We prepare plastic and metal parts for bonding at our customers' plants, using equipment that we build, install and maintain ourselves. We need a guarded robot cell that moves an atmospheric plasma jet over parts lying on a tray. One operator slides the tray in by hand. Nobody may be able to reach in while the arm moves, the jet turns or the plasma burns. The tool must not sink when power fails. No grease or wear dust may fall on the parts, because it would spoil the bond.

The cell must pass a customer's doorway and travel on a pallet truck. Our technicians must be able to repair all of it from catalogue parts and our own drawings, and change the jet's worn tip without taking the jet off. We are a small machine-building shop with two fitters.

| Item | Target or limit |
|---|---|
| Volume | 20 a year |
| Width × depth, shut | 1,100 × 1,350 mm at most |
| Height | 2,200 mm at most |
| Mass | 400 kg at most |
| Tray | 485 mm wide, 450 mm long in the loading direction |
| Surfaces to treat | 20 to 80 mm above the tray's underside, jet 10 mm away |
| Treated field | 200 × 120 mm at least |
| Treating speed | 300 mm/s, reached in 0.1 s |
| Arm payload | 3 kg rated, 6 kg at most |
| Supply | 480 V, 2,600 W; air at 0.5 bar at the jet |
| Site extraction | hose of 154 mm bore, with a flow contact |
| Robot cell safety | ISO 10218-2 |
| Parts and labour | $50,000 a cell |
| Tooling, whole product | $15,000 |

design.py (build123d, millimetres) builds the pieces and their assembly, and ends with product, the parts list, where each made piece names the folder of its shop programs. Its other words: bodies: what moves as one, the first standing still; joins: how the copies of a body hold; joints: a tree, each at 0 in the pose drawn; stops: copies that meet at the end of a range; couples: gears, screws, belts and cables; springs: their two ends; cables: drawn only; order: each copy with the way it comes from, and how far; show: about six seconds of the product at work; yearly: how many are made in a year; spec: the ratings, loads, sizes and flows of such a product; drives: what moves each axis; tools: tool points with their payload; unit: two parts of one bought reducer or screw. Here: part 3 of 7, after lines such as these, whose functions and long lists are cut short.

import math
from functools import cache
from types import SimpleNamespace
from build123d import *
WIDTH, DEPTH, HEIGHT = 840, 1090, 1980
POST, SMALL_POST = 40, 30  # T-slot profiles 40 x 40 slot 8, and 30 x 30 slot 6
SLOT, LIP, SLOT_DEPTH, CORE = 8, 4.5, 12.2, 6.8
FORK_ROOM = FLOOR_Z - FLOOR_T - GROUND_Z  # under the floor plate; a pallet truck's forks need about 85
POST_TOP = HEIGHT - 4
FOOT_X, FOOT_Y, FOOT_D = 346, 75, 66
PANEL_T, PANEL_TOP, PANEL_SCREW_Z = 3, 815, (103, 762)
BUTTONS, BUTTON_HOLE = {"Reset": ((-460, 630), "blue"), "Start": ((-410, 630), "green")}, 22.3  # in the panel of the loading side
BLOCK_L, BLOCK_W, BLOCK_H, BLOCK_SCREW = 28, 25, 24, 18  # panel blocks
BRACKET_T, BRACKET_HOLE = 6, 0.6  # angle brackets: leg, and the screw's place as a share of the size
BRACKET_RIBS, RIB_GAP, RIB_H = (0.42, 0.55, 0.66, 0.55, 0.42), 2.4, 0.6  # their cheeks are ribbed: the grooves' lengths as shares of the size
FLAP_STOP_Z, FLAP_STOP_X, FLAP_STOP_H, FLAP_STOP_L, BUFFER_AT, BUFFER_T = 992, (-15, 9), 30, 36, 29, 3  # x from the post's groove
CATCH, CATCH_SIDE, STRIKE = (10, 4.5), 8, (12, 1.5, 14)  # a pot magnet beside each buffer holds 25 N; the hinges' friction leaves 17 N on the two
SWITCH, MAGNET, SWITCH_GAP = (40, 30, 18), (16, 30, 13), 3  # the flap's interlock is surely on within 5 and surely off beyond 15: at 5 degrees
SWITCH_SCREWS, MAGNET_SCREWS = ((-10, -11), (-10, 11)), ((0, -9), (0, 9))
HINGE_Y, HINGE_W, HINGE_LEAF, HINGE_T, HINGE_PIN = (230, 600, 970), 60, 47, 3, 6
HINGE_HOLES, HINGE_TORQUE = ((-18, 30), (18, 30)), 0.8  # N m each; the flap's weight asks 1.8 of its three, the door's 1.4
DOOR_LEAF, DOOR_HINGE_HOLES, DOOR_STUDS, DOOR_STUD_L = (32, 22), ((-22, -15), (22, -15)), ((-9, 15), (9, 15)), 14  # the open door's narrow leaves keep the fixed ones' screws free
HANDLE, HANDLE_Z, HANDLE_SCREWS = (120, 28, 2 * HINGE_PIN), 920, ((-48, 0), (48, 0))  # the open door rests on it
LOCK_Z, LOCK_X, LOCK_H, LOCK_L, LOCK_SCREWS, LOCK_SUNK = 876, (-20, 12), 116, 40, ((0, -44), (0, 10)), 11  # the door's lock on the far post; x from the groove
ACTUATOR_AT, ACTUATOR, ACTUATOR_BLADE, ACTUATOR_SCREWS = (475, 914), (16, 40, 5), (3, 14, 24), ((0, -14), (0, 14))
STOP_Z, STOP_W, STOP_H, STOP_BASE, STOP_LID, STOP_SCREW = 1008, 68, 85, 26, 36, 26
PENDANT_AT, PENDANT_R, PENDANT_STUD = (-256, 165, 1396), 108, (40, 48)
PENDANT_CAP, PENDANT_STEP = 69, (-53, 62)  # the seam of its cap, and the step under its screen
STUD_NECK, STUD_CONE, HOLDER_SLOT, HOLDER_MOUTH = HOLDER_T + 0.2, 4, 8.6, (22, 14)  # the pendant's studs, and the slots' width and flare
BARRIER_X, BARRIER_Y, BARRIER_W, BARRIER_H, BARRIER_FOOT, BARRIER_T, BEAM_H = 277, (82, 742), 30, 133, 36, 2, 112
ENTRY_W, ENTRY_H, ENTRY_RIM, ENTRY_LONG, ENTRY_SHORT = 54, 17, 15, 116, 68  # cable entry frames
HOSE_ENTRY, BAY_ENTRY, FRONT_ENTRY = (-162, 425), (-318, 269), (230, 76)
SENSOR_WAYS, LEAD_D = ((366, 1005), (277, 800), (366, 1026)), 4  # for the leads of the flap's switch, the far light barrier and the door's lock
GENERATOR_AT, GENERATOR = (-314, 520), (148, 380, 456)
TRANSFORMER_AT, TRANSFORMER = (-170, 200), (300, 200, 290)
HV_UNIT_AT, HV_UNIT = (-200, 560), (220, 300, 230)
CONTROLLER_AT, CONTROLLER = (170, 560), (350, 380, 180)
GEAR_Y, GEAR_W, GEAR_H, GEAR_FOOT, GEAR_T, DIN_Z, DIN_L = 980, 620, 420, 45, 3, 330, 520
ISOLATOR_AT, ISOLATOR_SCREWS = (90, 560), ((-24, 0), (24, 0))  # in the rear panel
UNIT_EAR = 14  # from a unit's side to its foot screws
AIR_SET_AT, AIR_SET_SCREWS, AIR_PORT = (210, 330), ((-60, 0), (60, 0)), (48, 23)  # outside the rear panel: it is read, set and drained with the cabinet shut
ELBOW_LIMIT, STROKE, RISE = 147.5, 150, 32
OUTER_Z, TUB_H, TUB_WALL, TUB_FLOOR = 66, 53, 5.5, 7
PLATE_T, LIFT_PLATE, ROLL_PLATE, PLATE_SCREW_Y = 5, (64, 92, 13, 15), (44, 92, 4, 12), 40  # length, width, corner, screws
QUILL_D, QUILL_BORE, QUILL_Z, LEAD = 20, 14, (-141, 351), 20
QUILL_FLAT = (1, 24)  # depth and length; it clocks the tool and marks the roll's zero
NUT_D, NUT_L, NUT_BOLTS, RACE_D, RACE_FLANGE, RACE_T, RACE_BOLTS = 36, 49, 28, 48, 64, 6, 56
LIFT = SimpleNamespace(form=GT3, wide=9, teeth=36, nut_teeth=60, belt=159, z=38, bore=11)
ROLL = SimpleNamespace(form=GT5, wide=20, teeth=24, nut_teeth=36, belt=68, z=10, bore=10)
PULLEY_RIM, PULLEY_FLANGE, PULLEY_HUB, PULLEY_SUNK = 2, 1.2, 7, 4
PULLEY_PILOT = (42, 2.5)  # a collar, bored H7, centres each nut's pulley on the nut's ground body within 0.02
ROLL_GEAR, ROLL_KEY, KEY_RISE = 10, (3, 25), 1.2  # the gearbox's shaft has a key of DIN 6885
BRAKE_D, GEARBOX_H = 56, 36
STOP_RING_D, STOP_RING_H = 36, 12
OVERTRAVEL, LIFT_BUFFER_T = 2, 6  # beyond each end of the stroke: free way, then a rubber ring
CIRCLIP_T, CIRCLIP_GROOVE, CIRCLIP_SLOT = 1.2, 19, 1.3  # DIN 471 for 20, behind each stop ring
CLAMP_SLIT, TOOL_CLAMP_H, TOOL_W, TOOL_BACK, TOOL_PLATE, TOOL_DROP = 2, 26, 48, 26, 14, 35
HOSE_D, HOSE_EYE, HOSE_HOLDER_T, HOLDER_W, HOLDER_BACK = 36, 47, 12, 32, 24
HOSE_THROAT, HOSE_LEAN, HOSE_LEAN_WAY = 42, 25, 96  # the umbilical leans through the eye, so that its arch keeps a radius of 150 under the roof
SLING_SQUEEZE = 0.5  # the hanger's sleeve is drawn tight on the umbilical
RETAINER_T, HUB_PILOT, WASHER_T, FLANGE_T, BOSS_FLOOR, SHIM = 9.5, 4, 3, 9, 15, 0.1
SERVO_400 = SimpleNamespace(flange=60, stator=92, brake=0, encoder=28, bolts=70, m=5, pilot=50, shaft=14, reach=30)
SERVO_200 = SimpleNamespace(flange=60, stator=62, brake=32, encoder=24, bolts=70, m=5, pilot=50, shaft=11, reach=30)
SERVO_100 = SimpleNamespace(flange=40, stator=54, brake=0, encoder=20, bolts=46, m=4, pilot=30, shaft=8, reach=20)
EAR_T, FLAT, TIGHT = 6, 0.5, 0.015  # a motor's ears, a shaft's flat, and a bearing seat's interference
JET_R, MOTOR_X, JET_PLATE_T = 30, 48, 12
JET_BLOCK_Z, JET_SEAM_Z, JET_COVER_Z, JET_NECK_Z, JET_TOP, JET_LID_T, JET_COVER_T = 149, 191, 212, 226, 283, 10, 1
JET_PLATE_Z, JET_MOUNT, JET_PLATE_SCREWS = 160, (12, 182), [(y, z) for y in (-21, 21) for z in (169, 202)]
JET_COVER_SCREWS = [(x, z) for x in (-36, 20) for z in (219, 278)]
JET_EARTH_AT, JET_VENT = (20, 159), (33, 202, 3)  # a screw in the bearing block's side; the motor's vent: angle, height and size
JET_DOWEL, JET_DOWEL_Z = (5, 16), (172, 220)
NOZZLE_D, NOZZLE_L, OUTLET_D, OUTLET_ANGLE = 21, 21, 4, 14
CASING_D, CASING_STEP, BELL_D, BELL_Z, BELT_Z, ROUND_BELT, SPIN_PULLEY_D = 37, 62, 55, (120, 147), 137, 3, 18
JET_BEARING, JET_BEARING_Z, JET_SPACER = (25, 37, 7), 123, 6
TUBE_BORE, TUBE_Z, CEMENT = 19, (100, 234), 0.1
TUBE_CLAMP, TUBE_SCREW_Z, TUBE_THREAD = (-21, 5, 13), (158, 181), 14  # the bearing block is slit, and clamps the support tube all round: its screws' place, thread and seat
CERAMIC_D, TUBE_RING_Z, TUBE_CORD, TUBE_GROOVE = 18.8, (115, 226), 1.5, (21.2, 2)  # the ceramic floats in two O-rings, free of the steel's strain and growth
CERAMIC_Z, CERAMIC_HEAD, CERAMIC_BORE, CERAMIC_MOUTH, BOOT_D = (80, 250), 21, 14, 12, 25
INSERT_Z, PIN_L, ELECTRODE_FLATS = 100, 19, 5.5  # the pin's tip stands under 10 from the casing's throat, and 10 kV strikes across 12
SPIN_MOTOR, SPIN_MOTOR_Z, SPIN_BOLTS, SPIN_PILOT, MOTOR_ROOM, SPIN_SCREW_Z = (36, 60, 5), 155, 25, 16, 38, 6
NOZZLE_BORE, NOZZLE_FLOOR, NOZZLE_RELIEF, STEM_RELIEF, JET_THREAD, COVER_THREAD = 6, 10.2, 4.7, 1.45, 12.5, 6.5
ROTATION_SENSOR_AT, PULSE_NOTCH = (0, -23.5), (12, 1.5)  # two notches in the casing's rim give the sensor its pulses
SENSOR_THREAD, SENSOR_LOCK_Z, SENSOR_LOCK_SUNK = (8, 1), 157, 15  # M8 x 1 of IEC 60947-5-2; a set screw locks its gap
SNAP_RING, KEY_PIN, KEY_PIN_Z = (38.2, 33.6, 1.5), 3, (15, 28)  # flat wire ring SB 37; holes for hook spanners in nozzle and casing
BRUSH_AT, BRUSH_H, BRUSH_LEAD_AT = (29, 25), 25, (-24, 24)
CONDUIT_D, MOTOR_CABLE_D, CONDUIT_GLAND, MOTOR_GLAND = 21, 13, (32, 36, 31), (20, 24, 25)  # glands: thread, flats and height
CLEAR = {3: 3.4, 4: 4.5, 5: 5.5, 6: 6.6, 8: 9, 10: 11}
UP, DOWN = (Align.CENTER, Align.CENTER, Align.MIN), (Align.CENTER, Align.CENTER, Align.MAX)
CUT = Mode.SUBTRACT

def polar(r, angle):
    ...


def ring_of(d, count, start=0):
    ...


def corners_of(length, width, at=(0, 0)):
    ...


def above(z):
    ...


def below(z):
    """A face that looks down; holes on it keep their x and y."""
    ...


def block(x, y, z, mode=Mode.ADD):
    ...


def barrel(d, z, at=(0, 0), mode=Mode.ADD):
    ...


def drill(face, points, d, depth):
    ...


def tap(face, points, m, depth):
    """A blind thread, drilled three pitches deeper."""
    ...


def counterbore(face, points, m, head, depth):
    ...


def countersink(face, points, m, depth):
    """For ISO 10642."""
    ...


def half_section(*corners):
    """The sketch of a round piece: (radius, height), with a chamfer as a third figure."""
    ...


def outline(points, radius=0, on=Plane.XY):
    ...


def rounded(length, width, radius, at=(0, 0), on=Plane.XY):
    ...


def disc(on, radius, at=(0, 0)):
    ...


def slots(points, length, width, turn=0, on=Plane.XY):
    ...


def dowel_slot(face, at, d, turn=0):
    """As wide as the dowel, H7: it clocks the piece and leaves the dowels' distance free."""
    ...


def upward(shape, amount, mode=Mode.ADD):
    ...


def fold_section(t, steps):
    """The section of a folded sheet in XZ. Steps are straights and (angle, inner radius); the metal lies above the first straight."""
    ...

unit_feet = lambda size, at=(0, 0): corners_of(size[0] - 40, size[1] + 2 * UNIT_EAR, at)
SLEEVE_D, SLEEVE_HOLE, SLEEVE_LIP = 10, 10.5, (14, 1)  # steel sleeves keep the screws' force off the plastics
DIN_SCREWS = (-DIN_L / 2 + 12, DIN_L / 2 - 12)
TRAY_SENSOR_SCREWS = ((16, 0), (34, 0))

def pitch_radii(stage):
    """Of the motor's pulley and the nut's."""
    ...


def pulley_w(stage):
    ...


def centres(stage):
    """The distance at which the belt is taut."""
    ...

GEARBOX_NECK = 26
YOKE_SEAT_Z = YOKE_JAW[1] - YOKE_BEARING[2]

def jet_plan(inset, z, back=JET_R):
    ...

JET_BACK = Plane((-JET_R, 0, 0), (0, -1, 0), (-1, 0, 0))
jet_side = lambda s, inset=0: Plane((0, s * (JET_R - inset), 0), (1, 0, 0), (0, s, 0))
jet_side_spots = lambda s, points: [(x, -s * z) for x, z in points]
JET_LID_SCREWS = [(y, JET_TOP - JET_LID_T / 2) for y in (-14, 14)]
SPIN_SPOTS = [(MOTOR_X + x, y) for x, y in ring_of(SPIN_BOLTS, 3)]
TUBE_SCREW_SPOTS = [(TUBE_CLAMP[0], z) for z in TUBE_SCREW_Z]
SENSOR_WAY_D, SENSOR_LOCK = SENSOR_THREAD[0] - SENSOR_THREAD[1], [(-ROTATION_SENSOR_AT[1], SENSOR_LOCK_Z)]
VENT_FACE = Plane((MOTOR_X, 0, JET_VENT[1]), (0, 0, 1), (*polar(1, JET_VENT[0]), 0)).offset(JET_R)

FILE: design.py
def make_jet_bearing_block():
    with BuildPart() as piece:
        upward(jet_plan(0, JET_BLOCK_Z), JET_SEAM_Z - JET_BLOCK_Z)
        barrel(JET_BEARING[0], (JET_BLOCK_Z, JET_SEAM_Z), mode=CUT)
        barrel(MOTOR_ROOM, (SPIN_MOTOR_Z, JET_SEAM_Z), (MOTOR_X, 0), CUT)
        drill(below(JET_BLOCK_Z), [(MOTOR_X, 0)], SPIN_PILOT, 10)
        countersink(below(JET_BLOCK_Z), SPIN_SPOTS, 3, 10)
        drill(above(JET_SEAM_Z), [ROTATION_SENSOR_AT], SENSOR_WAY_D, JET_SEAM_Z - JET_BLOCK_Z)
        drill(below(JET_BLOCK_Z), [ROTATION_SENSOR_AT], SENSOR_THREAD[0], 20)
        drill(JET_BACK, SENSOR_LOCK, CLEAR[4], SENSOR_LOCK_SUNK)
        drill(JET_BACK, SENSOR_LOCK, 4, JET_R)
        tap(jet_side(1), jet_side_spots(1, [JET_EARTH_AT]), 3, 7)
        tap(below(JET_BLOCK_Z), [BRUSH_AT, BRUSH_LEAD_AT], 3, 7)
        tap(JET_BACK, JET_PLATE_SCREWS[::2], 5, JET_THREAD)
        block((-JET_R, 0), (-CLAMP_SLIT / 2, CLAMP_SLIT / 2), (JET_BLOCK_Z, JET_SEAM_Z), CUT)
        counterbore(Plane.XZ.offset(JET_R), TUBE_SCREW_SPOTS, TUBE_CLAMP[1], JET_R - TUBE_CLAMP[2], JET_R)
        tap(Plane.XZ, TUBE_SCREW_SPOTS, TUBE_CLAMP[1], TUBE_THREAD)
    return piece.part


def make_jet_neck_block():
    with BuildPart() as piece:
        upward(jet_plan(0, JET_SEAM_Z + 1), JET_COVER_Z - JET_SEAM_Z - 1)
        upward(jet_plan(JET_COVER_T, JET_SEAM_Z), JET_NECK_Z - JET_SEAM_Z)
        barrel(JET_BEARING[0] + 0.2, (JET_SEAM_Z, JET_NECK_Z), mode=CUT)
        barrel(MOTOR_ROOM, (JET_SEAM_Z, JET_NECK_Z), (MOTOR_X, 0), CUT)
        drill(above(JET_NECK_Z), [ROTATION_SENSOR_AT], SENSOR_WAY_D, JET_NECK_Z - JET_SEAM_Z)
        tap(JET_BACK, JET_PLATE_SCREWS[1::2], 5, JET_THREAD)
        drill(VENT_FACE, [(0, 0)], JET_VENT[2], JET_R)
        for s in (-1, 1):
            tap(jet_side(s, JET_COVER_T), jet_side_spots(s, JET_COVER_SCREWS[2:3]), 3, COVER_THREAD)
    return piece.part


def make_jet_lid():
    with BuildPart() as lid:
        upward(jet_plan(JET_COVER_T, JET_TOP - JET_LID_T), JET_LID_T)
        drill(above(JET_TOP), [(0, 0)], CONDUIT_GLAND[0], JET_LID_T)  # M32 x 1.5 and M20 x 1.5 glands
        drill(above(JET_TOP), [(MOTOR_X, 0)], MOTOR_GLAND[0], JET_LID_T)
        tap(JET_BACK, JET_LID_SCREWS, 5, JET_THREAD)
        for s in (-1, 1):
            tap(jet_side(s, JET_COVER_T), jet_side_spots(s, JET_COVER_SCREWS[3:]), 3, COVER_THREAD)
    return lid.part


def jet_dowel_slot():
    return dowel_slot(JET_BACK.offset(JET_PLATE_T), (0, JET_DOWEL_Z[1]), JET_DOWEL[0], 90)

def make_jet_plate():
    outer, wide = JET_BACK.offset(JET_PLATE_T), JET_R - JET_COVER_T
    with BuildPart() as plate:
        block((-JET_R - JET_PLATE_T, -JET_R), (-wide, wide), (JET_PLATE_Z, JET_TOP + 1))
        counterbore(outer, JET_PLATE_SCREWS + JET_LID_SCREWS, 5, 5.5, JET_PLATE_T)
        drill(outer, [(s * JET_MOUNT[0], JET_MOUNT[1]) for s in (-1, 1)], 8, JET_PLATE_T)
        drill(outer, [(0, JET_DOWEL_Z[0])], JET_DOWEL[0], JET_PLATE_T)
        extrude(jet_dowel_slot(), JET_PLATE_T, dir=(1, 0, 0), mode=CUT)
        for s in (-1, 1):
            tap(jet_side(s, JET_COVER_T), jet_side_spots(s, JET_COVER_SCREWS[:2]), 3, COVER_THREAD)
    return plate.part


JET_COVER_LEG = JET_R + JET_PLATE_T + MOTOR_X
JET_COVER_FOLD = (JET_COVER_LEG, (180, JET_R - JET_COVER_T), JET_COVER_LEG)


def make_jet_cover():
    middle = (JET_COVER_Z + JET_TOP) / 2
    with BuildPart() as cover:
        extrude(fold_section(JET_COVER_T, JET_COVER_FOLD), (JET_TOP - JET_COVER_Z) / 2, both=True)
        drill(above(2 * JET_R), [(x + JET_R + JET_PLATE_T, z - middle) for x, z in JET_COVER_SCREWS], CLEAR[3], 2 * JET_R)
    return cover.part


NOZZLE_THREAD = (12, 12)  # M12, and its length
ARC_BORES, ARC_ROOM_Z, ARC_STEM_Z, POINT = (31, 25, 15), 76, 40, math.tan(math.radians(20))  # the arc's room narrows along the drills' points


SNAP_RING_Z = JET_BEARING_Z + 2 * JET_BEARING[2] + JET_SPACER
KEY_FACE = Plane.XZ.offset(NOZZLE_D / 2)


def pulse_notches():
    return rounded(PULSE_NOTCH[0], BELL_D + 20, 5.5)


def make_jet_casing():
    low, r, bell, seat = NOZZLE_D / 2, CASING_D / 2, BELL_D / 2, (JET_BEARING[1] - TIGHT) / 2
    room, pilot, stem = (d / 2 for d in ARC_BORES)
    with BuildPart() as casing:
        revolve(half_section((6, NOZZLE_L), (low, NOZZLE_L, 0.4), (low, CASING_STEP), (r, CASING_STEP + 4), (r, BELL_Z[0] - 4), (bell, BELL_Z[0] + 4), (bell, BELL_Z[1], 0.5), (seat, BELL_Z[1], 0.5),
                             (seat, JET_BEARING_Z), (room, JET_BEARING_Z), (room, ARC_ROOM_Z), (pilot, ARC_ROOM_Z), (stem, ARC_ROOM_Z - POINT * (pilot - stem)), (stem, ARC_STEM_Z), (6, ARC_STEM_Z - POINT * (stem - 6))), Axis.Z)
        with Locations((0, 0, BELT_Z)):
            Torus(bell, ROUND_BELT / 2, mode=CUT)
        barrel(SNAP_RING[0], (SNAP_RING_Z, SNAP_RING_Z + SNAP_RING[2] + 0.1), mode=CUT)  # the casing hangs on this ring
        upward(Pos(0, 0, BELL_Z[1] - PULSE_NOTCH[1]) * pulse_notches(), PULSE_NOTCH[1], CUT)
        drill(KEY_FACE, [(0, KEY_PIN_Z[1])], KEY_PIN, 2.5)
    return casing.part


OUTLET = Plane((4, 0, 0), (0, 1, 0), (math.sin(math.radians(OUTLET_ANGLE)), 0, -math.cos(math.radians(OUTLET_ANGLE))))


def make_nozzle():
    r, top = NOZZLE_D / 2, NOZZLE_L + NOZZLE_THREAD[1]
    with BuildPart() as nozzle:
        revolve(half_section((0, 0), (r, 0, 2.5), (r, NOZZLE_L, 0.4), (NOZZLE_RELIEF, NOZZLE_L), (NOZZLE_RELIEF, NOZZLE_L + 3), (6, NOZZLE_L + 3), (6, top, 1.1),
                             (NOZZLE_BORE / 2, top), (NOZZLE_BORE / 2, NOZZLE_FLOOR + 0.3 * NOZZLE_BORE), (0, NOZZLE_FLOOR)), Axis.Z)
        drill(OUTLET.offset(1), [(0, 0)], OUTLET_D, 15)  # the slanted outlet sweeps the cone
        drill(KEY_FACE, [(0, KEY_PIN_Z[0])], KEY_PIN, 2.5)
    return nozzle.part


def make_support_tube():
    r, bore = JET_BEARING[0] / 2, TUBE_BORE / 2
    with BuildPart() as tube:
        revolve(half_section((bore, TUBE_Z[0]), (14, TUBE_Z[0], 0.5), (14, JET_BEARING_Z), (r, JET_BEARING_Z), (r, TUBE_Z[1], 0.8), (bore, TUBE_Z[1])), Axis.Z)
        for z in TUBE_RING_Z:
            barrel(TUBE_GROOVE[0], (z - TUBE_GROOVE[1] / 2, z + TUBE_GROOVE[1] / 2), mode=CUT)
    return tube.part


def make_bearing_spacer():
    with BuildPart() as spacer:
        revolve(half_section((JET_BEARING[0] / 2 + 0.1, 0), (14.2, 0), (14.2, JET_SPACER), (JET_BEARING[0] / 2 + 0.1, JET_SPACER)), Axis.Z)
    return spacer.part


INSERT_T, SWIRL = 8, (4.6, 1.5, 20)  # thickness; the air holes' circle, size and slant
INSERT_BOSS, STEM = 13, 6.5  # the terminal's seat; the length of the M4 studs of insert and electrode
SWIRL_FACES = [Plane((*polar(SWIRL[0], a), INSERT_T / 2), (*polar(1, a), 0), (*polar(math.sin(math.radians(SWIRL[2])), a + 90), math.cos(math.radians(SWIRL[2])))) for a in range(0, 360, 90)]


def m4_stud(z):
    return (STEM_RELIEF, z), (STEM_RELIEF, z + 1.5), (2, z + 1.5), (2, z + STEM, 0.5), (0, z + STEM)


def make_swirl_insert():
    """Ferritic steel grows little more than the alumina round it: 150 K gives 100 MPa of hoop stress, where brass would give 350."""
    r = (CERAMIC_BORE - CEMENT) / 2
    with BuildPart() as insert:
        revolve(half_section((0, 0), (r, 0, 0.3), (r, INSERT_T, 0.3), (3.2, INSERT_T), (3.2, INSERT_BOSS), *m4_stud(INSERT_BOSS)), Axis.Z)
        tap(below(0), [(0, 0)], 4, INSERT_T)
        for face in SWIRL_FACES:
            drill(face.offset(6), [(0, 0)], SWIRL[1], 12)
    return insert.part


def make_electrode():
    """With the nozzle off, a tubular spanner reaches its hexagon through the casing's thread."""
    with BuildPart() as pin:
        revolve(half_section((0, -PIN_L), (0.6, -PIN_L), (2, -PIN_L + 5), (2, -5), (ELECTRODE_FLATS / 2 - 0.1, -4), (2, 0), *m4_stud(0)), Axis.Z)
        hexagon(ELECTRODE_FLATS, (-4, 0))
    return pin.part


SPIN_PULLEY_Z = (-4, 10)


def make_spin_pulley():
    r, bore = SPIN_PULLEY_D / 2, SPIN_MOTOR[2] / 2
    with BuildPart() as pulley:
        revolve(half_section((bore, SPIN_PULLEY_Z[0]), (r, SPIN_PULLEY_Z[0], 0.5), (r, SPIN_PULLEY_Z[1], 0.5), (bore, SPIN_PULLEY_Z[1])), Axis.Z)
        Torus(r, ROUND_BELT / 2, mode=CUT)
        drill(Plane.YZ.offset(r), [(0, SPIN_SCREW_Z)], 3, r)
    return pulley.part


# ================================================================ Standard parts
CAP_HEAD = {3: (5.5, 2.5), 4: (7, 3), 5: (8.5, 4), 6: (10, 5), 8: (13, 6), 10: (16, 8), 12: (18, 10)}  # head and key
BUTTON_HEAD = {3: (5.7, 2), 4: (7.6, 2.5), 5: (9.5, 3), 6: (10.5, 4), 8: (14, 5)}
LOCK_NUT_T, WASHER_M5 = 3, (10, 5.3, (0, 1))


def hexagon(flats, z, mode=Mode.ADD, at=(0, 0)):
    with BuildSketch(above(min(z))) as shape:
        with Locations(at):
            RegularPolygon(flats / 2, 6, major_radius=False)
    upward(shape.sketch, abs(z[1] - z[0]), mode)


@cache
def make_screw(standard):
    kind, size = standard.split()
    d, length = (float(v) for v in size.lstrip("M").split("x"))
    shank = ((0, -length), (d / 2, -length, 0.1 * d))
    with BuildPart() as screw:
        if kind == "ISO4762":
            revolve(half_section(*shank, (d / 2, 0), (CAP_HEAD[d][0] / 2, 0), (CAP_HEAD[d][0] / 2, d, 0.1 * d), (0, d)), Axis.Z)
            hexagon(CAP_HEAD[d][1], (0.45 * d, d), CUT)
        elif kind == "ISO7380":
            r, high = BUTTON_HEAD[d][0] / 2, 0.55 * d
            revolve(half_section(*shank, (d / 2, 0), (r, 0), (r, 0.15 * high), (0.8 * r, 0.6 * high), (0.48 * r, high), (0, high)), Axis.Z)
            hexagon(BUTTON_HEAD[d][1], (0.3 * high, high), CUT)
        elif kind == "ISO10642":
            revolve(half_section(*shank, (d / 2, -0.62 * d), (1.12 * d, 0), (0, 0)), Axis.Z)
            hexagon(BUTTON_HEAD[d][1], (-0.4 * d, 0), CUT)
        elif kind == "ISO4026":
            revolve(half_section(*shank, (d / 2, 0), (0, 0)), Axis.Z)
            hexagon(d / 2, (-0.4 * d, 0), CUT)
        else:  # pan head, thread-forming
            revolve(half_section((0, -length), (0.3, -length), (d / 2, 2.3 - length), (d / 2, 0), (2.75, 0), (2.75, 2.4, 1), (0, 2.4)), Axis.Z)
            block((-1.5, 1.5), (-0.35, 0.35), (1.2, 2.4), CUT)
            block((-0.35, 0.35), (-1.5, 1.5), (1.2, 2.4), CUT)
    return screw.part


def bush(outer, bore, z):
    with BuildPart() as ring:
        barrel(outer, z)
        barrel(bore, z, mode=CUT)
    return ring.part


def make_nylon_insert_nut():
    """ISO 7040 M5."""
    with BuildPart() as nut:
        hexagon(8, (0, 4.7))
        revolve(half_section((0, 4.7), (3.75, 4.7), (3.2, 6.2), (0, 6.2)), Axis.Z)
        barrel(5, (0, 6.2), mode=CUT)
    return nut.part


def make_dowel(d, length):
    with BuildPart() as pin:
        revolve(half_section((0, 0), (d / 2, 0, 0.1 * d), (d / 2, length, 0.1 * d), (0, length)), Axis.Z)
    return pin.part


def bearing_ring(size, outer):
    bore, outside, wide = size
    split = bore + 0.32 * (outside - bore)
    return bush(outside, split + 0.2, (0, wide)) if outer else bush(split, bore, (0, wide))


def make_o_ring(r, cord):
    with BuildPart() as ring:
        Torus(r, cord / 2)
    return ring.part


def make_slot_nut():
    """z = 0 is the profile's face; the groove runs along y."""
    with BuildPart() as nut:
        extrude(outline([(s * x, z) for s in (1, -1) for x, z in ((3.9, 1.2 - LIP), (3.9, -LIP), (6.75, -LIP), (6.75, -LIP - 4), (4.4, -LIP - 6.4))[::s]], on=Plane.XZ), 11, both=True)
        barrel(6, (-12, 0), mode=CUT)
    return nut.part


def make_panel_block():
    """Its hammer foot locks in the groove at x = 0; the pane lies on its top."""
    with BuildPart() as piece:
        Box(BLOCK_L, BLOCK_W, BLOCK_H, align=(Align.MIN, Align.CENTER, Align.CENTER))
        fillet(piece.edges().filter_by(Axis.Z).group_by(Axis.X)[-1], 3)
        block((-LIP, 0), (-8, 8), (-3.95, 3.95))
        block((-LIP - 3, -LIP), (-8, 8), (-7, 7))
        drill(above(BLOCK_H / 2), [(BLOCK_SCREW, 0)], 6, 16)
    return piece.part


def bracket_hole(size):
    return BRACKET_HOLE * size + 2 * (size < POST)


def make_angle_bracket(size):
    """Its legs lie on z = 0 and x = 0."""
    wide, m = size - 3, 6 if size == POST else 5
    with BuildPart() as bracket:
        extrude(outline([(0, 0), (size - 2, 0), (size - 2, BRACKET_T + 8), (BRACKET_T + 8, size - 2), (0, size - 2)], on=Plane.XZ), wide / 2, both=True)
        block((BRACKET_T, size), (3 - wide / 2, wide / 2 - 3), (BRACKET_T, size), CUT)
        drill(above(BRACKET_T), [(bracket_hole(size), 0)], CLEAR[m], BRACKET_T)
        drill(Plane.YZ.offset(BRACKET_T), [(0, bracket_hole(size))], CLEAR[m], BRACKET_T)
        with BuildSketch(Plane.XZ.offset(wide / 2), Plane.XZ.offset(-wide / 2)):
            for k, share in enumerate(BRACKET_RIBS, -2):
                with Locations(Rot(0, 0, 45) * Pos((0.8 - share / 2) * size, k * size / 8)):
                    Rectangle(share * size, RIB_GAP)
        extrude(amount=RIB_H, both=True, mode=CUT)
    return bracket.part


def make_bracket_cap(size):
    with BuildPart() as cap:
        with BuildSketch(Plane.XZ):
            Circle(size + 4)
            Rectangle(2 * size, 2 * size, align=Align.MIN, mode=Mode.INTERSECT)
            Polygon((0, 0), (size - 2, 0), (size - 2, BRACKET_T + 8), (BRACKET_T + 8, size - 2), (0, size - 2), align=None, mode=CUT)
        extrude(amount=size / 2 - 1.5, both=True)
    return cap.part


def make_post_cap():
    with BuildPart() as cap:
        upward(rounded(POST, POST, 4), HEIGHT - POST_TOP)
        barrel(CORE + 0.09, (-12, 0))
    return cap.part


FOOT_STUD = 119


def make_levelling_foot():
    with BuildPart() as foot:
        revolve(half_section((0, 0), (FOOT_D / 2, 0), (FOOT_D / 2, 4), (FOOT_D / 2 - 4, 9), (16, 15), (10, 19), (6, 19), (6, FOOT_STUD, 1), (0, FOOT_STUD)), Axis.Z)
        hexagon(18, (19, 27))
        hexagon(18, (FORK_ROOM - 10, FORK_ROOM))  # lock nut
    return foot.part


def hinge_leaf(fixed, way, wide, long):
    """The pin lies along x; the leaves lie HINGE_PIN below it."""
    third = HINGE_W / 6
    with BuildPart() as leaf:
        upward(rounded(wide, long - 2, 4, (0, way * (long / 2 + 1)), above(-HINGE_PIN)), HINGE_T)
        extrude(disc(Plane.YZ, HINGE_PIN - 0.2), HINGE_W / 2, both=True)
        for x in ([(-third, third)] if fixed else [(-HINGE_W, 0.2 - third), (third - 0.2, HINGE_W)]):
            block(x, (-HINGE_PIN - 0.5, HINGE_PIN + 0.5), (-HINGE_PIN, HINGE_PIN), CUT)
        extrude(disc(Plane.YZ, 2.5 if fixed else 2.55), HINGE_W / 2, both=True, mode=Mode.ADD if fixed else CUT)
    return leaf.part


def make_hinge_leaf(fixed):
    way = 1 if fixed else -1
    with BuildPart() as leaf:
        add(hinge_leaf(fixed, way, HINGE_W, HINGE_LEAF))
        drill(above(0), [(a, way * b) for a, b in HINGE_HOLES], CLEAR[5], HINGE_PIN)
    return leaf.part


def make_fixed_door_leaf():
    with BuildPart() as leaf:
        add(hinge_leaf(True, -1, HINGE_W, DOOR_LEAF[1]))
        drill(above(0), DOOR_HINGE_HOLES, CLEAR[5], HINGE_PIN)
    return leaf.part


def make_moving_door_leaf():
    with BuildPart() as leaf:
        add(hinge_leaf(False, 1, *DOOR_LEAF))
        for at in DOOR_STUDS:
            barrel(5, (-HINGE_PIN - DOOR_STUD_L, -HINGE_PIN), at)
    return leaf.part


SWITCH_FACE = BLOCK_H / 2 - MAGNET[2] - SWITCH_GAP  # from the post's groove


def make_flap_switch():
    """It senses toward +x."""
    with BuildPart() as switch:
        upward(rounded(*SWITCH[:2], 2, (SWITCH_FACE - SWITCH[0] / 2, 0)), SWITCH[2])
        drill(above(SWITCH[2]), SWITCH_SCREWS, CLEAR[4], SWITCH[2])
    return switch.part


def make_flap_magnet():
    with BuildPart() as magnet:
        upward(rounded(*MAGNET[:2], 2), MAGNET[2])
        drill(below(0), MAGNET_SCREWS, 4, 9)
    return magnet.part


def make_flap_buffer():
    with BuildPart() as buffer:
        Cone(4.2, 5, BUFFER_T, align=DOWN)
    return buffer.part


def make_flap_catch():
    with BuildPart() as pot:
        barrel(CATCH[0], (0, CATCH[1]))
    return pot.part


def make_flap_strike():
    d, t, length = STRIKE
    with BuildPart() as strike:
        revolve(half_section((0, -t), (d / 2, -t, 0.3), (d / 2, 0), (2.5, 0), (2.5, length, 0.5), (0, length)), Axis.Z)
        hexagon(2.5, (length - 3, length), CUT)
    return strike.part


BUTTON_DEPTH = 40


def make_push_button():
    with BuildPart() as button:
        revolve(half_section((0, -BUTTON_DEPTH), (9, -BUTTON_DEPTH), (9, -18), (11, -18), (11, 0), (14.5, 0), (14.5, 6, 1.5), (10, 6), (10, 4), (9.5, 4), (9.5, 6), (0, 6)), Axis.Z)
    return button.part


def make_grommet(hole, cable, wall):
    r, bore, barb = hole / 2, cable / 2 + 0.1, min(0.8, 0.05 * hole)
    with BuildPart() as grommet:
        revolve(half_section((bore, -1.5), (r + barb, -1.5), (r + barb, 0), (r, 0), (r, wall), (r + 2, wall), (r + 2, wall + 1.5), (bore, wall + 1.5)), Axis.Z)
    return grommet.part


def make_hose_grommet():
    """Both mouths are flared, so that the umbilical can lean whichever way the quill stands."""
    t, lean = HOSE_HOLDER_T, math.radians(HOSE_LEAN)
    waist = HOSE_D / 2 / math.cos(lean)
    mouth = waist + t * math.tan(lean)
    with BuildPart() as grommet:
        add(make_grommet(HOSE_EYE, HOSE_THROAT, t))
        revolve(half_section((0, -t / 2), (mouth, -t / 2), (waist, t / 2), (mouth, 1.5 * t), (0, 1.5 * t)), Axis.Z, mode=CUT)
    return grommet.part


def make_flanged_sleeve(length):
    with BuildPart() as sleeve:
        barrel(SLEEVE_D, (0, length))
        barrel(SLEEVE_LIP[0], (length, length + SLEEVE_LIP[1]))
        barrel(6.2, (0, length + SLEEVE_LIP[1]), mode=CUT)
    return sleeve.part


def make_gland(thread, flats, high, cable, reach):
    with BuildPart() as gland:
        barrel(thread, (-reach, 0))
        hexagon(flats, (0, 0.2 * high))
        barrel(flats - 3, (0, high))
        hexagon(flats, (0.35 * high, 0.88 * high))
        barrel(cable, (-reach, high), mode=CUT)
    return gland.part


def make_lock_nut(thread, flats):
    with BuildPart() as nut:
        hexagon(flats, (0, LOCK_NUT_T))
        barrel(thread, (0, LOCK_NUT_T), mode=CUT)
    return nut.part


def stop_knock_out():
    """The recess for a second gland runs across the seam in the station's top."""
    return slots([(0, 17)], 44, 28, on=Plane.XZ.offset(-STOP_H / 2))


def make_stop_box():
    with BuildPart() as box:
        upward(rounded(STOP_W, STOP_H, 5), STOP_BASE)
        upward(rounded(STOP_W - 6, STOP_H - 6, 3, on=above(4)), STOP_BASE, CUT)
        drill(above(4), [(0, -STOP_SCREW), (0, STOP_SCREW)], CLEAR[6], 4)
        drill(Plane.XZ.offset(STOP_H / 2), [(0, 15)], 16, 3)
        extrude(stop_knock_out(), 1.5, mode=CUT)
        for side in (Plane.YZ.offset(STOP_W / 2), Plane.YZ.offset(1 - STOP_W / 2)):
            drill(side, [(y, STOP_BASE / 2) for y in (-32, 32)], 8, 1)
    return box.part


def make_stop_lid():
    with BuildPart() as lid:
        upward(rounded(STOP_W, STOP_H, 5, on=above(STOP_BASE)), STOP_LID)
        fillet(lid.edges().group_by(Axis.Z)[-1], 3)
        upward(rounded(STOP_W - 6, STOP_H - 6, 3, on=above(STOP_BASE)), STOP_LID - 3, CUT)
        barrel(BUTTON_HOLE, (STOP_BASE, STOP_BASE + STOP_LID), mode=CUT)
        extrude(stop_knock_out(), 1.5, mode=CUT)
    return lid.part


def make_stop_button():
    with BuildPart() as button:
        revolve(half_section((0, -30), (11.1, -30), (11.1, 0), (14.5, 0), (14.5, 9), (12, 9), (12, 12), (16, 12), (19.5, 38, 3), (12, 42), (0, 43)), Axis.Z)
    return button.part


PENDANT_STOP = (68, 66)


def pendant_shell(inset):
    back, front = 8 + inset, 86 - inset
    with BuildPart() as shell:
        with BuildSketch(Plane.XZ):
            with BuildLine():
                rim = Spline((66, back), (92 - inset, back + 8), (PENDANT_R - inset, 42), (98 - inset, front - 18), (76 - inset, front - 4), (56, front))
                Polyline(rim @ 1, (0, front), (0, back), rim @ 0)
            make_face()
        revolve(axis=Axis.Z)
    return shell.part


def make_pendant():
    """It hangs by two studs on z = 0; the screen looks up."""
    across = (-PENDANT_R - 5, PENDANT_R + 5)
    with BuildPart() as pendant:
        add(pendant_shell(0))
        block(across, (PENDANT_CAP, PENDANT_CAP + 1), (0, PENDANT_R), CUT)
        block(across, (across[0], PENDANT_STEP[0]), (PENDANT_STEP[1], PENDANT_R), CUT)
        add(pendant_shell(2))
        add(bush(2 * PENDANT_R + 4, 2 * PENDANT_R - 3, (44, 45)), mode=CUT)  # the seam of its two shells
        upward(rounded(130, 130, 14, (0, 5)), 24)
        upward(rounded(36, 62, 9, (86, 14), above(10)), 24)  # enabling grip
        extrude(rounded(40, 14, 4, (14, 20), Plane.YZ.offset(101)), 8, mode=CUT)
        upward(rounded(112, 84, 5, (0, 6), above(83)), 10, CUT)  # screen
        barrel(22, (66, 100), PENDANT_STOP, CUT)
        extrude(disc(Plane.XZ.offset(90), 8, (0, 42)), 34)  # cable sleeve
        for s in (-1, 1):
            at, head = (s * PENDANT_STUD[0], PENDANT_STUD[1], 0), -STUD_NECK - STUD_CONE  # the cone under each head draws the pendant onto its holder
            revolve(Pos(at) * half_section((0, 0), (4, 0), (4, -STUD_NECK), (7.5, head), (7.5, head - 2, 0.5), (0, head - 2)), Axis(at, (0, 0, 1)))
    return pendant.part


def make_pendant_button():
    with BuildPart() as button:
        revolve(half_section((0, 66), (11, 66), (11, 70), (8, 72), (8, 79), (13, 80), (13, 91, 3), (0, 92)), Axis.Z)
    return button.part


def unit_case(size):
    """An electrical unit with a foot strip at each end."""
    with BuildPart() as case:
        upward(rounded(size[0], size[1], 6), size[2])
        upward(rounded(size[0] - 10, size[1] + 2 * UNIT_EAR + 20, 4), 3)
        drill(above(3), unit_feet(size), CLEAR[6], 3)
    return case.part


def make_transformer():
    wide, deep, high = TRANSFORMER
    with BuildPart() as unit:
        add(unit_case((wide, deep, 30)))
        block((-wide / 2, wide / 2), (-45, 45), (30, high - 30))
        for x in (-100, 0, 100):
            upward(rounded(92, deep - 30, 30, (x, 0), above(75)), high - 150)
        block((-110, 110), (-22, 22), (high - 30, high))  # terminals
    return unit.part


def make_hv_unit():
    with BuildPart() as unit:
        add(unit_case(HV_UNIT))
        barrel(44, (HV_UNIT[2], HV_UNIT[2] + 30), (HOSE_ENTRY[0] - HV_UNIT_AT[0], -100))
    return unit.part


def make_controller():
    with BuildPart() as unit:
        add(unit_case(CONTROLLER))
        for x in (-140, -90, -40, 10, 60):  # sockets
            upward(rounded(34, 50, 4, (x, 140), above(CONTROLLER[2])), 24)
    return unit.part


GENERATOR_PLUGS, GENERATOR_EARTH = ((10, 356), (-36, 256), (-34, 128), (47, 356), (30, 196)), (-42, 356)
GENERATOR_DOOR = (40, 88, 27)  # thickness, its foot, and how far it stands above the chassis


def make_generator():
    wide, deep, high = GENERATOR
    with BuildPart() as unit:
        add(unit_case(GENERATOR))
        extrude(rounded(wide - 16, high - 70, 3, (0, high / 2 + 20), Plane.XZ.offset(deep / 2)), -2, mode=CUT)
        extrude(rounded(12, 26, 3, (-44, 392), Plane.XZ.offset(deep / 2 - 2)), 8)
        for at in (GENERATOR_EARTH, (38, 90)):
            extrude(disc(Plane.XZ.offset(deep / 2 - 2), 7, at), 12)
    return unit.part


def make_generator_door():
    (wide, deep, high), (t, foot, over) = GENERATOR, GENERATOR_DOOR
    with BuildPart() as door:
        block((-wide / 2 - t, wide / 2), (-deep / 2, deep / 2), (foot, high + over))
        fillet(door.edges().filter_by(Axis.Y).group_by(Axis.X)[0], 8)
        block((-wide / 2, wide), (-deep, deep), (0, high), CUT)
    return door.part


def make_generator_plug():
    with BuildPart() as plug:
        upward(rounded(36, 74, 4), 8)
        upward(rounded(30, 62, 6, on=above(8)), 32)
        extrude(disc(Plane.XZ.offset(31), 9, (0, 26)), 14)
    return plug.part


def make_entry_frame(length):
    with BuildPart() as frame:
        upward(rounded(ENTRY_W, length, 4), ENTRY_H)
        upward(rounded(ENTRY_W - 26, length - 26, 1), ENTRY_H, CUT)
        counterbore(above(ENTRY_H), corners_of(ENTRY_W - ENTRY_RIM, length - ENTRY_RIM), 5, 5, ENTRY_H)
    return frame.part


# Each insert is split, and grips its cables: their places and diameters.
HOSE_INSERT, BAY_INSERT, SHORT_INSERT = ((-33, MOTOR_CABLE_D), (-18, LEAD_D), (7, LEAD_D), (29, CONDUIT_D)), ((-33, MOTOR_CABLE_D), (-18, 8), (-6, 11), (7, 9), (17, 5), (29, 14), (41, LEAD_D)), ((-10, 9), (10, LEAD_D))


def make_entry_insert(length, cables):
    with BuildPart() as insert:
        upward(rounded(ENTRY_W - 26, length - 26, 1), ENTRY_H - 1)
        for y, d in cables:
            barrel(d, (0, ENTRY_H), (0, y), CUT)
    return insert.part


def make_barrier_head():
    with BuildPart() as head:
        barrel(4, (-BARRIER_T - 6, 10))
        hexagon(8, (0, 3))
    return head.part


def make_tray_sensor():
    with BuildPart() as sensor:
        upward(rounded(32, 12, 2, (25, 0)), 16)
        drill(above(16), TRAY_SENSOR_SCREWS, CLEAR[3], 16)
        extrude(disc(Plane.YZ.offset(-12), 4.5, (0, 10)), 21.5)
    return sensor.part


def make_din_rail():
    with BuildPart() as rail:
        extrude(outline([(s * y, z) for s in (1, -1) for y, z in ((13.5, 0), (13.5, 6.5), (17.5, 6.5), (17.5, 7.5), (12.5, 7.5), (12.5, 1))[::s]], on=Plane.YZ), DIN_L / 2, both=True)
        drill(above(1), [(x, 0) for x in DIN_SCREWS], CLEAR[5], 1)
    return rail.part


def make_din_unit(wide, high, deep):
    with BuildPart() as unit:
        block((-wide / 2, wide / 2), (-high / 2, high / 2), (4, deep - 18))
        block((-wide / 2, wide / 2), (-22, 22), (deep - 18, deep))
        block((-wide, wide), (-17.5, 17.5), (6.5, 7.5), CUT)
        block((-wide, wide), (-16.9, 16.9), (0, 7.5), CUT)  # its catches reach under the rail's lips
    return unit.part


def make_isolator():
    with BuildPart() as switch:
        upward(rounded(60, 56, 3, on=above(-60)), 60)
        drill(above(0), ISOLATOR_SCREWS, 4, 9)
        drill(above(0), [(0, 0)], 8.2, 12)
    return switch.part


def make_isolator_handle():
    with BuildPart() as handle:
        upward(rounded(66, 66, 5), 3)
        barrel(36, (3, 14))
        upward(rounded(12, 46, 5, on=above(3)), 26)
        barrel(8, (-PANEL_T - 10, 0))
        drill(above(3), ISOLATOR_SCREWS, CLEAR[4], 3)
    return handle.part


STUD_FLANGE_T, STUD_L = 2, 12


def make_weld_stud():
    """Its wide flange stays bare, and seats the lug."""
    with BuildPart() as pin:
        revolve(half_section((0, 0), (6.5, 0), (6.5, STUD_FLANGE_T), (2.5, STUD_FLANGE_T), (2.5, STUD_L, 0.5), (0, STUD_L)), Axis.Z)
    return pin.part


def make_guard_lock():
    """It lies against a post at z = 0; the actuator's blade swings in from +x."""
    (thick, wide, reach), y, z = ACTUATOR_BLADE, ACTUATOR_AT[1] - LOCK_Z, DEPTH / 2 - POST - ACTUATOR_AT[0]
    with BuildPart() as lock:
        upward(rounded(LOCK_X[1] - LOCK_X[0], LOCK_H, 3, (sum(LOCK_X) / 2, 0)), LOCK_L)
        counterbore(above(LOCK_L), LOCK_SCREWS, 6, LOCK_SUNK, LOCK_L)
        block((LOCK_X[1] - reach, LOCK_X[1]), (y - wide, y + wide), (z - thick, z + thick), CUT)
    return lock.part


def make_door_actuator():
    thick, wide, reach = ACTUATOR_BLADE
    with BuildPart() as actuator:
        upward(rounded(*ACTUATOR[:2], 2), ACTUATOR[2])
        Box(*ACTUATOR_BLADE, align=UP)
        chamfer(actuator.edges().group_by(Axis.Z)[-1], 1)
        drill(Plane.YZ.offset(thick / 2), [(0, reach - wide / 2)], wide / 2, thick)  # for the lock's bolt
        drill(below(0), ACTUATOR_SCREWS, 4, ACTUATOR[2])
    return actuator.part


def make_door_handle():
    length, wide, high = HANDLE
    with BuildPart() as handle:
        extrude(outline([(-5, 0), (5, 0), (5, high - 2), (wide - 5, high - 2), (wide - 5, high), (-5, high)], 0.8, Plane.YZ), length / 2, both=True)
        drill(below(0), HANDLE_SCREWS, 4, 9)
    return handle.part


def make_air_set():
    half, axis = AIR_PORT
    with BuildPart() as unit:
        block((-72, 72), (-12, 12), (0, 3))
        block((-half, half), (-20, 20), (0, 2 * axis))
        extrude(disc(Plane.XZ.offset(-62), 18, (-26, 25)), 150)  # knob and filter bowl
        extrude(disc(Plane.XZ.offset(88), 5, (-26, 25)), 14)  # drain cock
        block((10, 40), (20, 62), (10, 40))  # coil
        barrel(34, (2 * axis, 58), (-26, 0))  # gauge
        extrude(disc(Plane.YZ.offset(-half), 6.6, (0, axis)), 11, mode=CUT)  # G1/4 inlet
        drill(above(3), AIR_SET_SCREWS, CLEAR[5], 3)
    return unit.part


LINK_WIRE, LINK, SPRING_WIRE, SPRING_D, SPRING_COILS, SPRING_L = 3.6, ((0, 0), (28, -32), (12, -42)), 1.1, 15, 26, 134


def link_path():
    return Plane.XZ * Wire.make_polygon(LINK).offset_2d(3.05 + LINK_WIRE / 2)


def make_hanger_link():
    with BuildPart() as link:
        path = link_path()
        sweep(disc(Plane(path @ 0, z_dir=path % 0), LINK_WIRE / 2), path)
    return link.part


def make_hanger_spring():
    """It hangs from z = 0, the inside of its upper eye."""
    r, wire = (SPRING_D - SPRING_WIRE) / 2, SPRING_WIRE / 2
    with BuildPart() as spring:
        coil = Edge.make_helix(SPRING_L / SPRING_COILS, SPRING_L, r, (0, 0, -32 - SPRING_L))
        sweep(disc(Plane(coil @ 0, z_dir=coil % 0), wire), coil, is_frenet=True)
        for end, eye in ((-32, wire - r), (-32 - SPRING_L, -32 - SPRING_L - 18)):
            block((-1.2, r + 1.2), (-1.2, 1.2), (end - 1.2, end + 1.2))
            barrel(SPRING_WIRE + 0.4, (end, eye + math.copysign(r - 0.2, end - eye)))
            with Locations(Location((0, 0, eye), (0, 90, 0))):
                Torus(r, wire)
    return spring.part


def make_hose_sling(tab, eye):
    """A sleeve round the umbilical, and the strap by which it hangs."""
    with BuildPart() as sling:
        barrel(HOSE_D + 10, (-20, 20))
        block((tab[0] - 9, tab[0] + 9), (tab[1] - 1, tab[1] + 1), (-20, eye + 9))
        block((-4, 4), (0, tab[1]), (-20, 20))
        barrel(HOSE_D - SLING_SQUEEZE, (-20, 20), mode=CUT)
        drill(Plane.XZ.offset(-tab[1] + 1), [(tab[0], eye)], 9, 2)
    return sling.part


# ================================================================ Bought drive parts
def make_circular_spline(gear):
    with BuildPart() as ring:
        revolve(half_section((0.501 * gear.teeth_d, 0), (gear.spline_d / 2, 0, 0.6), (gear.spline_d / 2, gear.spline_w, 0.6), (0.501 * gear.teeth_d, gear.spline_w)), Axis.Z)
        drill(above(gear.spline_w), ring_of(gear.spline_bolts, 12, 15), CLEAR[gear.spline_m], gear.spline_w)
    return ring.part


def make_flexspline(gear):
    r, t, boss, end = 0.4965 * gear.teeth_d, 0.012 * gear.teeth_d, gear.boss_d / 2, gear.cup
    with BuildPart() as cup:
        revolve(half_section((gear.pilot_d / 2, end), (boss, end), (boss, end - t / 2), (r - t / 2, end - t / 2, 3.5 * t), (r - t / 2, gear.spline_w + t), (r, gear.spline_w), (r, 0), (r - 1.5 * t, 0),
                             (r - 1.5 * t, end - 1.5 * t, 3 * t), (boss, end - 1.5 * t), (boss, end - gear.boss_t), (gear.pilot_d / 2, end - gear.boss_t)), Axis.Z)
        drill(above(end), ring_of(gear.cup_bolts, 8), CLEAR[gear.spline_m], gear.boss_t)
    return cup.part

def make_friction_shim(gear):
    """Bare steel would slip under the flexspline's screws at four fifths of the peak torque; with this they hold two and a half times the peak."""
    with BuildPart() as shim:
        add(bush(gear.boss_d, gear.pilot_d + 0.2, (0, SHIM)))
        drill(above(SHIM), ring_of(gear.cup_bolts, 8), CLEAR[gear.spline_m], SHIM)
    return shim.part


WAVE_HUB, WAVE_SCREW_Z = (30, 9), -4.5


def make_wave_generator(gear):
    ball, mid = 0.07 * gear.teeth_d, 0.41 * gear.teeth_d
    with BuildPart() as plug:
        barrel(0.955 * gear.teeth_d, (0.3, gear.spline_w - 0.3))
        add(bush(2 * mid + 0.8 * ball, 2 * mid - 0.8 * ball, (0, gear.spline_w / 2)), mode=CUT)
        with Locations((0, 0, gear.spline_w / 2)):
            with PolarLocations(mid, 13):
                Sphere(ball / 2)
        barrel(WAVE_HUB[0], (-WAVE_HUB[1], 1))
        barrel(SERVO_400.shaft, (-WAVE_HUB[1], gear.spline_w), mode=CUT)
        for face in (Plane.YZ.offset(WAVE_HUB[0] / 2), Plane.XZ.offset(WAVE_HUB[0] / 2)):
            drill(face, [(0, WAVE_SCREW_Z)], 5, WAVE_HUB[0] / 2)
    return plug.part


def make_roller_ring(gear, outer):
    (bore, outside, wide), p = gear.bearing, gear.track_d / 2
    h, c = 0.26 * wide, wide / 2
    with BuildPart() as ring:
        if outer:
            revolve(half_section((p + 0.25, 0), (outside / 2, 0, 0.6), (outside / 2, wide, 0.6), (p + 0.25, wide), (p + 0.25, c + h), (p + 0.25 + h, c), (p + 0.25, c - h)), Axis.Z)
        else:
            revolve(half_section((bore / 2, 0, 0.6), (p - 0.25, 0), (p - 0.25, c - h), (p + 0.15, c - h), (p + 0.15 + h, c), (p + 0.15, c + h), (p - 0.25, c + h), (p - 0.25, wide), (bore / 2, wide, 0.6)), Axis.Z)
    return ring.part


def make_lip_seal(gear):
    shaft, outside, wide = gear.seal[0] / 2, gear.seal[1] / 2 + 0.1, gear.seal[2]  # its rubber rim is oversize
    with BuildPart() as seal:
        revolve(half_section((outside, 0), (outside, wide), (shaft + 0.8, wide), (shaft, 1.5), (shaft + 1.2, 0.5), (shaft + 2.4, 1.5), (shaft + 2.4, wide - 1.5), (outside - 1.5, wide - 1.5), (outside - 1.5, 0)), Axis.Z)
    return seal.part


def make_servo_stator(servo):
    """The flange seats on z = 0, and the shaft points down."""
    size, holes = servo.flange, ring_of(servo.bolts, 4, 45)
    with BuildPart() as case:
        upward(rounded(size, size, 0.07 * size), servo.stator)
        room = CAP_HEAD[servo.m][0] / 2 + 0.7
        for x, y in holes:  # room for the screws and their key
            upward(rounded(20 + 2 * room, 20 + 2 * room, room, (x + math.copysign(10, x), y + math.copysign(10, y)), above(EAR_T)), servo.stator, CUT)
        barrel(servo.pilot, (-3, 0))
        block((size / 2, size / 2 + 9), (size / 12, 0.3 * size), (servo.stator - 24, servo.stator - 4))  # power socket
        drill(above(EAR_T), holes, CLEAR[servo.m], EAR_T)
        barrel(servo.shaft + 0.1, (-3, servo.stator), mode=CUT)
        barrel(0.5 * size + 1, (12, servo.stator - 12), mode=CUT)
    return case.part


def make_servo_rotor(servo):
    with BuildPart() as rotor:
        barrel(servo.shaft, (-servo.reach, servo.stator + servo.brake + 8))
        barrel(0.5 * servo.flange, (12.05, servo.stator - 12.05))
        block((servo.shaft / 2 - FLAT, servo.shaft), (-10, 10), (-servo.reach, -5), CUT)
    return rotor.part


def make_servo_encoder(servo):
    low, high = servo.stator + servo.brake, servo.stator + servo.brake + servo.encoder
    with BuildPart() as encoder:
        barrel(0.82 * servo.flange, (low, high))
        fillet(encoder.edges().group_by(Axis.Z)[-1], 3)
        block((0, servo.flange / 2 + 2.5), (-7, 7), (low + 4, high - 5))  # signal socket
        barrel(servo.shaft + 0.5, (low, low + 9), mode=CUT)
    return encoder.part


GEARBOX_W, GEARBOX_REACH, GEARBOX_SHAFT = 42, 16, ROLL.bore


def make_gearbox_housing():
    holes = ring_of(SERVO_100.bolts, 4, 45)
    with BuildPart() as housing:
        upward(rounded(GEARBOX_W, GEARBOX_W, 3), GEARBOX_H)
        barrel(GEARBOX_NECK, (-GEARBOX_REACH, 0))
        barrel(GEARBOX_SHAFT + 0.1, (-GEARBOX_REACH, 4), mode=CUT)
        barrel(SERVO_100.pilot, (4, GEARBOX_H), mode=CUT)
        drill(below(0), holes, 4, 9)
        drill(above(GEARBOX_H), holes, 4, 9)
    return housing.part


def make_gearbox_output():
    wide, long = ROLL_KEY
    with BuildPart() as carrier:
        revolve(half_section((0, YOKE_SEAT_Z - TUB_H - PLATE_T), (GEARBOX_SHAFT / 2, YOKE_SEAT_Z - TUB_H - PLATE_T, 0.5), (GEARBOX_SHAFT / 2, 5), (0, 5)), Axis.Z)
        barrel(28, (4.05, 12))
        extrude(slots([(0, -GEARBOX_REACH - 1 - long / 2)], long, wide, 90, Plane.YZ), GEARBOX_SHAFT / 2 + KEY_RISE)
    return carrier.part


def make_gearbox_sun():
    with BuildPart() as sun:
        barrel(20, (12.1, GEARBOX_H - 3.1))
        add(Pos(0, 0, GEARBOX_H) * make_servo_rotor(SERVO_100), mode=CUT)
    return sun.part


def make_brake_body():
    """It is part of the lift motor, and slides with it when the belt is tensioned."""
    low, high = SERVO_200.stator, SERVO_200.stator + SERVO_200.brake
    with BuildPart() as brake:
        barrel(BRAKE_D, (low, high))
        barrel(SERVO_200.shaft + 0.5, (low, high), mode=CUT)
        barrel(41, (low + 6, low + 11), mode=CUT)
    return brake.part


def make_brake_disc():
    return bush(40, SERVO_200.shaft, (SERVO_200.stator + 6.05, SERVO_200.stator + 10.95))


def tooth_corners(root, tip, depth):
    return (-root, 0), (-tip, depth), (tip, depth), (root, 0)


def belt_point(stage, s, h):
    """The point s along the loop, clockwise from the top of the motor's pulley, and h outside the pitch line."""
    (r1, r2), apart = pitch_radii(stage), centres(stage)
    a = math.asin((r1 - r2) / apart)
    run, wrap = apart * math.cos(a), r2 * (math.pi - 2 * a)
    if s < run:
        return (r1 + h) * math.sin(a) + s * math.cos(a), (r1 + h) * math.cos(a) - s * math.sin(a)
    if s < run + wrap:
        t = math.pi / 2 - a - (s - run) / r2
        return apart + (r2 + h) * math.cos(t), (r2 + h) * math.sin(t)
    s -= run + wrap
    if s < run:
        return apart + (r2 + h) * math.sin(a) - s * math.cos(a), -(r2 + h) * math.cos(a) - s * math.sin(a)
    t = a - math.pi / 2 - (s - run) / r1
    return (r1 + h) * math.cos(t), (r1 + h) * math.sin(t)


def mesh_angle(stage, at_nut):
    """How a pulley stands so that its grooves take the belt's teeth."""
    run, pitch = centres(stage), stage.form.pitch
    k = round(run / pitch) + 10 if at_nut else stage.belt - 3
    x, y = belt_point(stage, (k + 0.5) * pitch, 0)
    return math.degrees(math.atan2(y, x - run * at_nut))


def make_belt(stage):
    form, apart = stage.form, centres(stage)
    inside = [belt_point(stage, (k + 0.5) * form.pitch + u, -form.land - depth) for k in range(stage.belt) for u, depth in tooth_corners(*form.tooth)]
    r1, r2 = (r + form.back for r in pitch_radii(stage))
    a = math.asin((r1 - r2) / apart)
    first, second = (r1 * math.sin(a), r1 * math.cos(a)), (apart + r2 * math.sin(a), r2 * math.cos(a))
    with BuildPart() as loop:
        with BuildLine() as back:
            Line(first, second)
            ThreePointArc(second, (apart + r2, 0), (second[0], -second[1]))
            Line((second[0], -second[1]), (first[0], -first[1]))
            ThreePointArc((first[0], -first[1]), (-r1, 0), first)
        upward(Face(back.wire(), [Wire.make_polygon(inside)]), stage.wide)
    return loop.part


def pulley(stage, at_nut, turn):
    r, teeth, wide = pitch_radii(stage)[at_nut] - stage.form.land - 0.02, stage.nut_teeth if at_nut else stage.teeth, pulley_w(stage)
    rim = [polar(r - depth, turn + 360 * k / teeth + math.degrees(u / r)) for k in range(teeth) for u, depth in tooth_corners(*stage.form.groove)]
    with BuildPart() as wheel:
        upward(Face(Wire.make_polygon(rim)), wide)
        barrel(2 * r + 4, (0, PULLEY_FLANGE))
        barrel(2 * r + 4, (wide - PULLEY_FLANGE, wide))
    return wheel.part


def make_nut_pulley(stage, turn):
    wide, (collar, deep) = pulley_w(stage), PULLEY_PILOT
    with BuildPart() as wheel:
        add(pulley(stage, True, turn))
        add(bush(collar, NUT_D, (wide, wide + deep)))
        barrel(QUILL_D + 2, (0, wide), mode=CUT)
        counterbore(below(0), ring_of(NUT_BOLTS, 4, 45), 3, PULLEY_SUNK, wide)
    return wheel.part


def hub_z(stage):
    return pulley_w(stage) if stage is ROLL else -PULLEY_HUB


def make_motor_pulley(stage):
    bore, hub, through = stage.bore, hub_z(stage), (-PULLEY_HUB, pulley_w(stage) + PULLEY_HUB)
    with BuildPart() as wheel:
        add(pulley(stage, False, mesh_angle(stage, False)))
        barrel(bore + 10, (hub, hub + PULLEY_HUB))
        barrel(bore, through, mode=CUT)
        if stage is ROLL:
            block((0, bore / 2 + KEY_RISE + 0.2), (-ROLL_KEY[0] / 2, ROLL_KEY[0] / 2), through, CUT)
        for face in (Plane.YZ, Plane.XZ):
            drill(face.offset(bore + 1), [(0, hub + PULLEY_HUB / 2)], 4, bore)
    return wheel.part


GROOVE_R, SCREW_RUN = 1.5, (0, 220)
STOP_FACES = (above(LIFT.z + pulley_w(LIFT) + NUT_L + STROKE - RISE + OVERTRAVEL), below(ROLL.z - NUT_L - RISE - OVERTRAVEL))  # where the buffers meet the nuts
CIRCLIP_FACES = [face.offset(LIFT_BUFFER_T + STOP_RING_H) for face in STOP_FACES]


def make_quill():
    """One helical groove crosses four straight ones."""
    r = QUILL_D / 2
    with BuildPart() as shaft:
        revolve(half_section((QUILL_BORE / 2, QUILL_Z[0], 0.5), (r, QUILL_Z[0], 0.6), (r, QUILL_Z[1], 0.6), (QUILL_BORE / 2, QUILL_Z[1], 0.5)), Axis.Z)
        turn = Edge.make_helix(LEAD, LEAD, r + 0.5)
        groove = Solid.sweep(Face(Wire.make_circle(GROOVE_R, Plane((r + 0.5, 0, 0), z_dir=(0, 1, 0)))), turn, is_frenet=True)
        add([Pos(0, 0, z) * Rot(0, 0, 20) * groove for z in range(*SCREW_RUN, LEAD)], mode=CUT)
        drill(above(QUILL_Z[1]), ring_of(QUILL_D + 0.6, 4, 45), 2 * GROOVE_R, QUILL_Z[1] - QUILL_Z[0] - 48)
        block((-r, r), (-QUILL_D, QUILL_FLAT[0] - r), (QUILL_Z[0], QUILL_Z[0] + QUILL_FLAT[1]), CUT)
        with Locations(*CIRCLIP_FACES):
            add(bush(QUILL_D + 2, CIRCLIP_GROOVE, (0, CIRCLIP_SLOT)), mode=CUT)
    return shaft.part
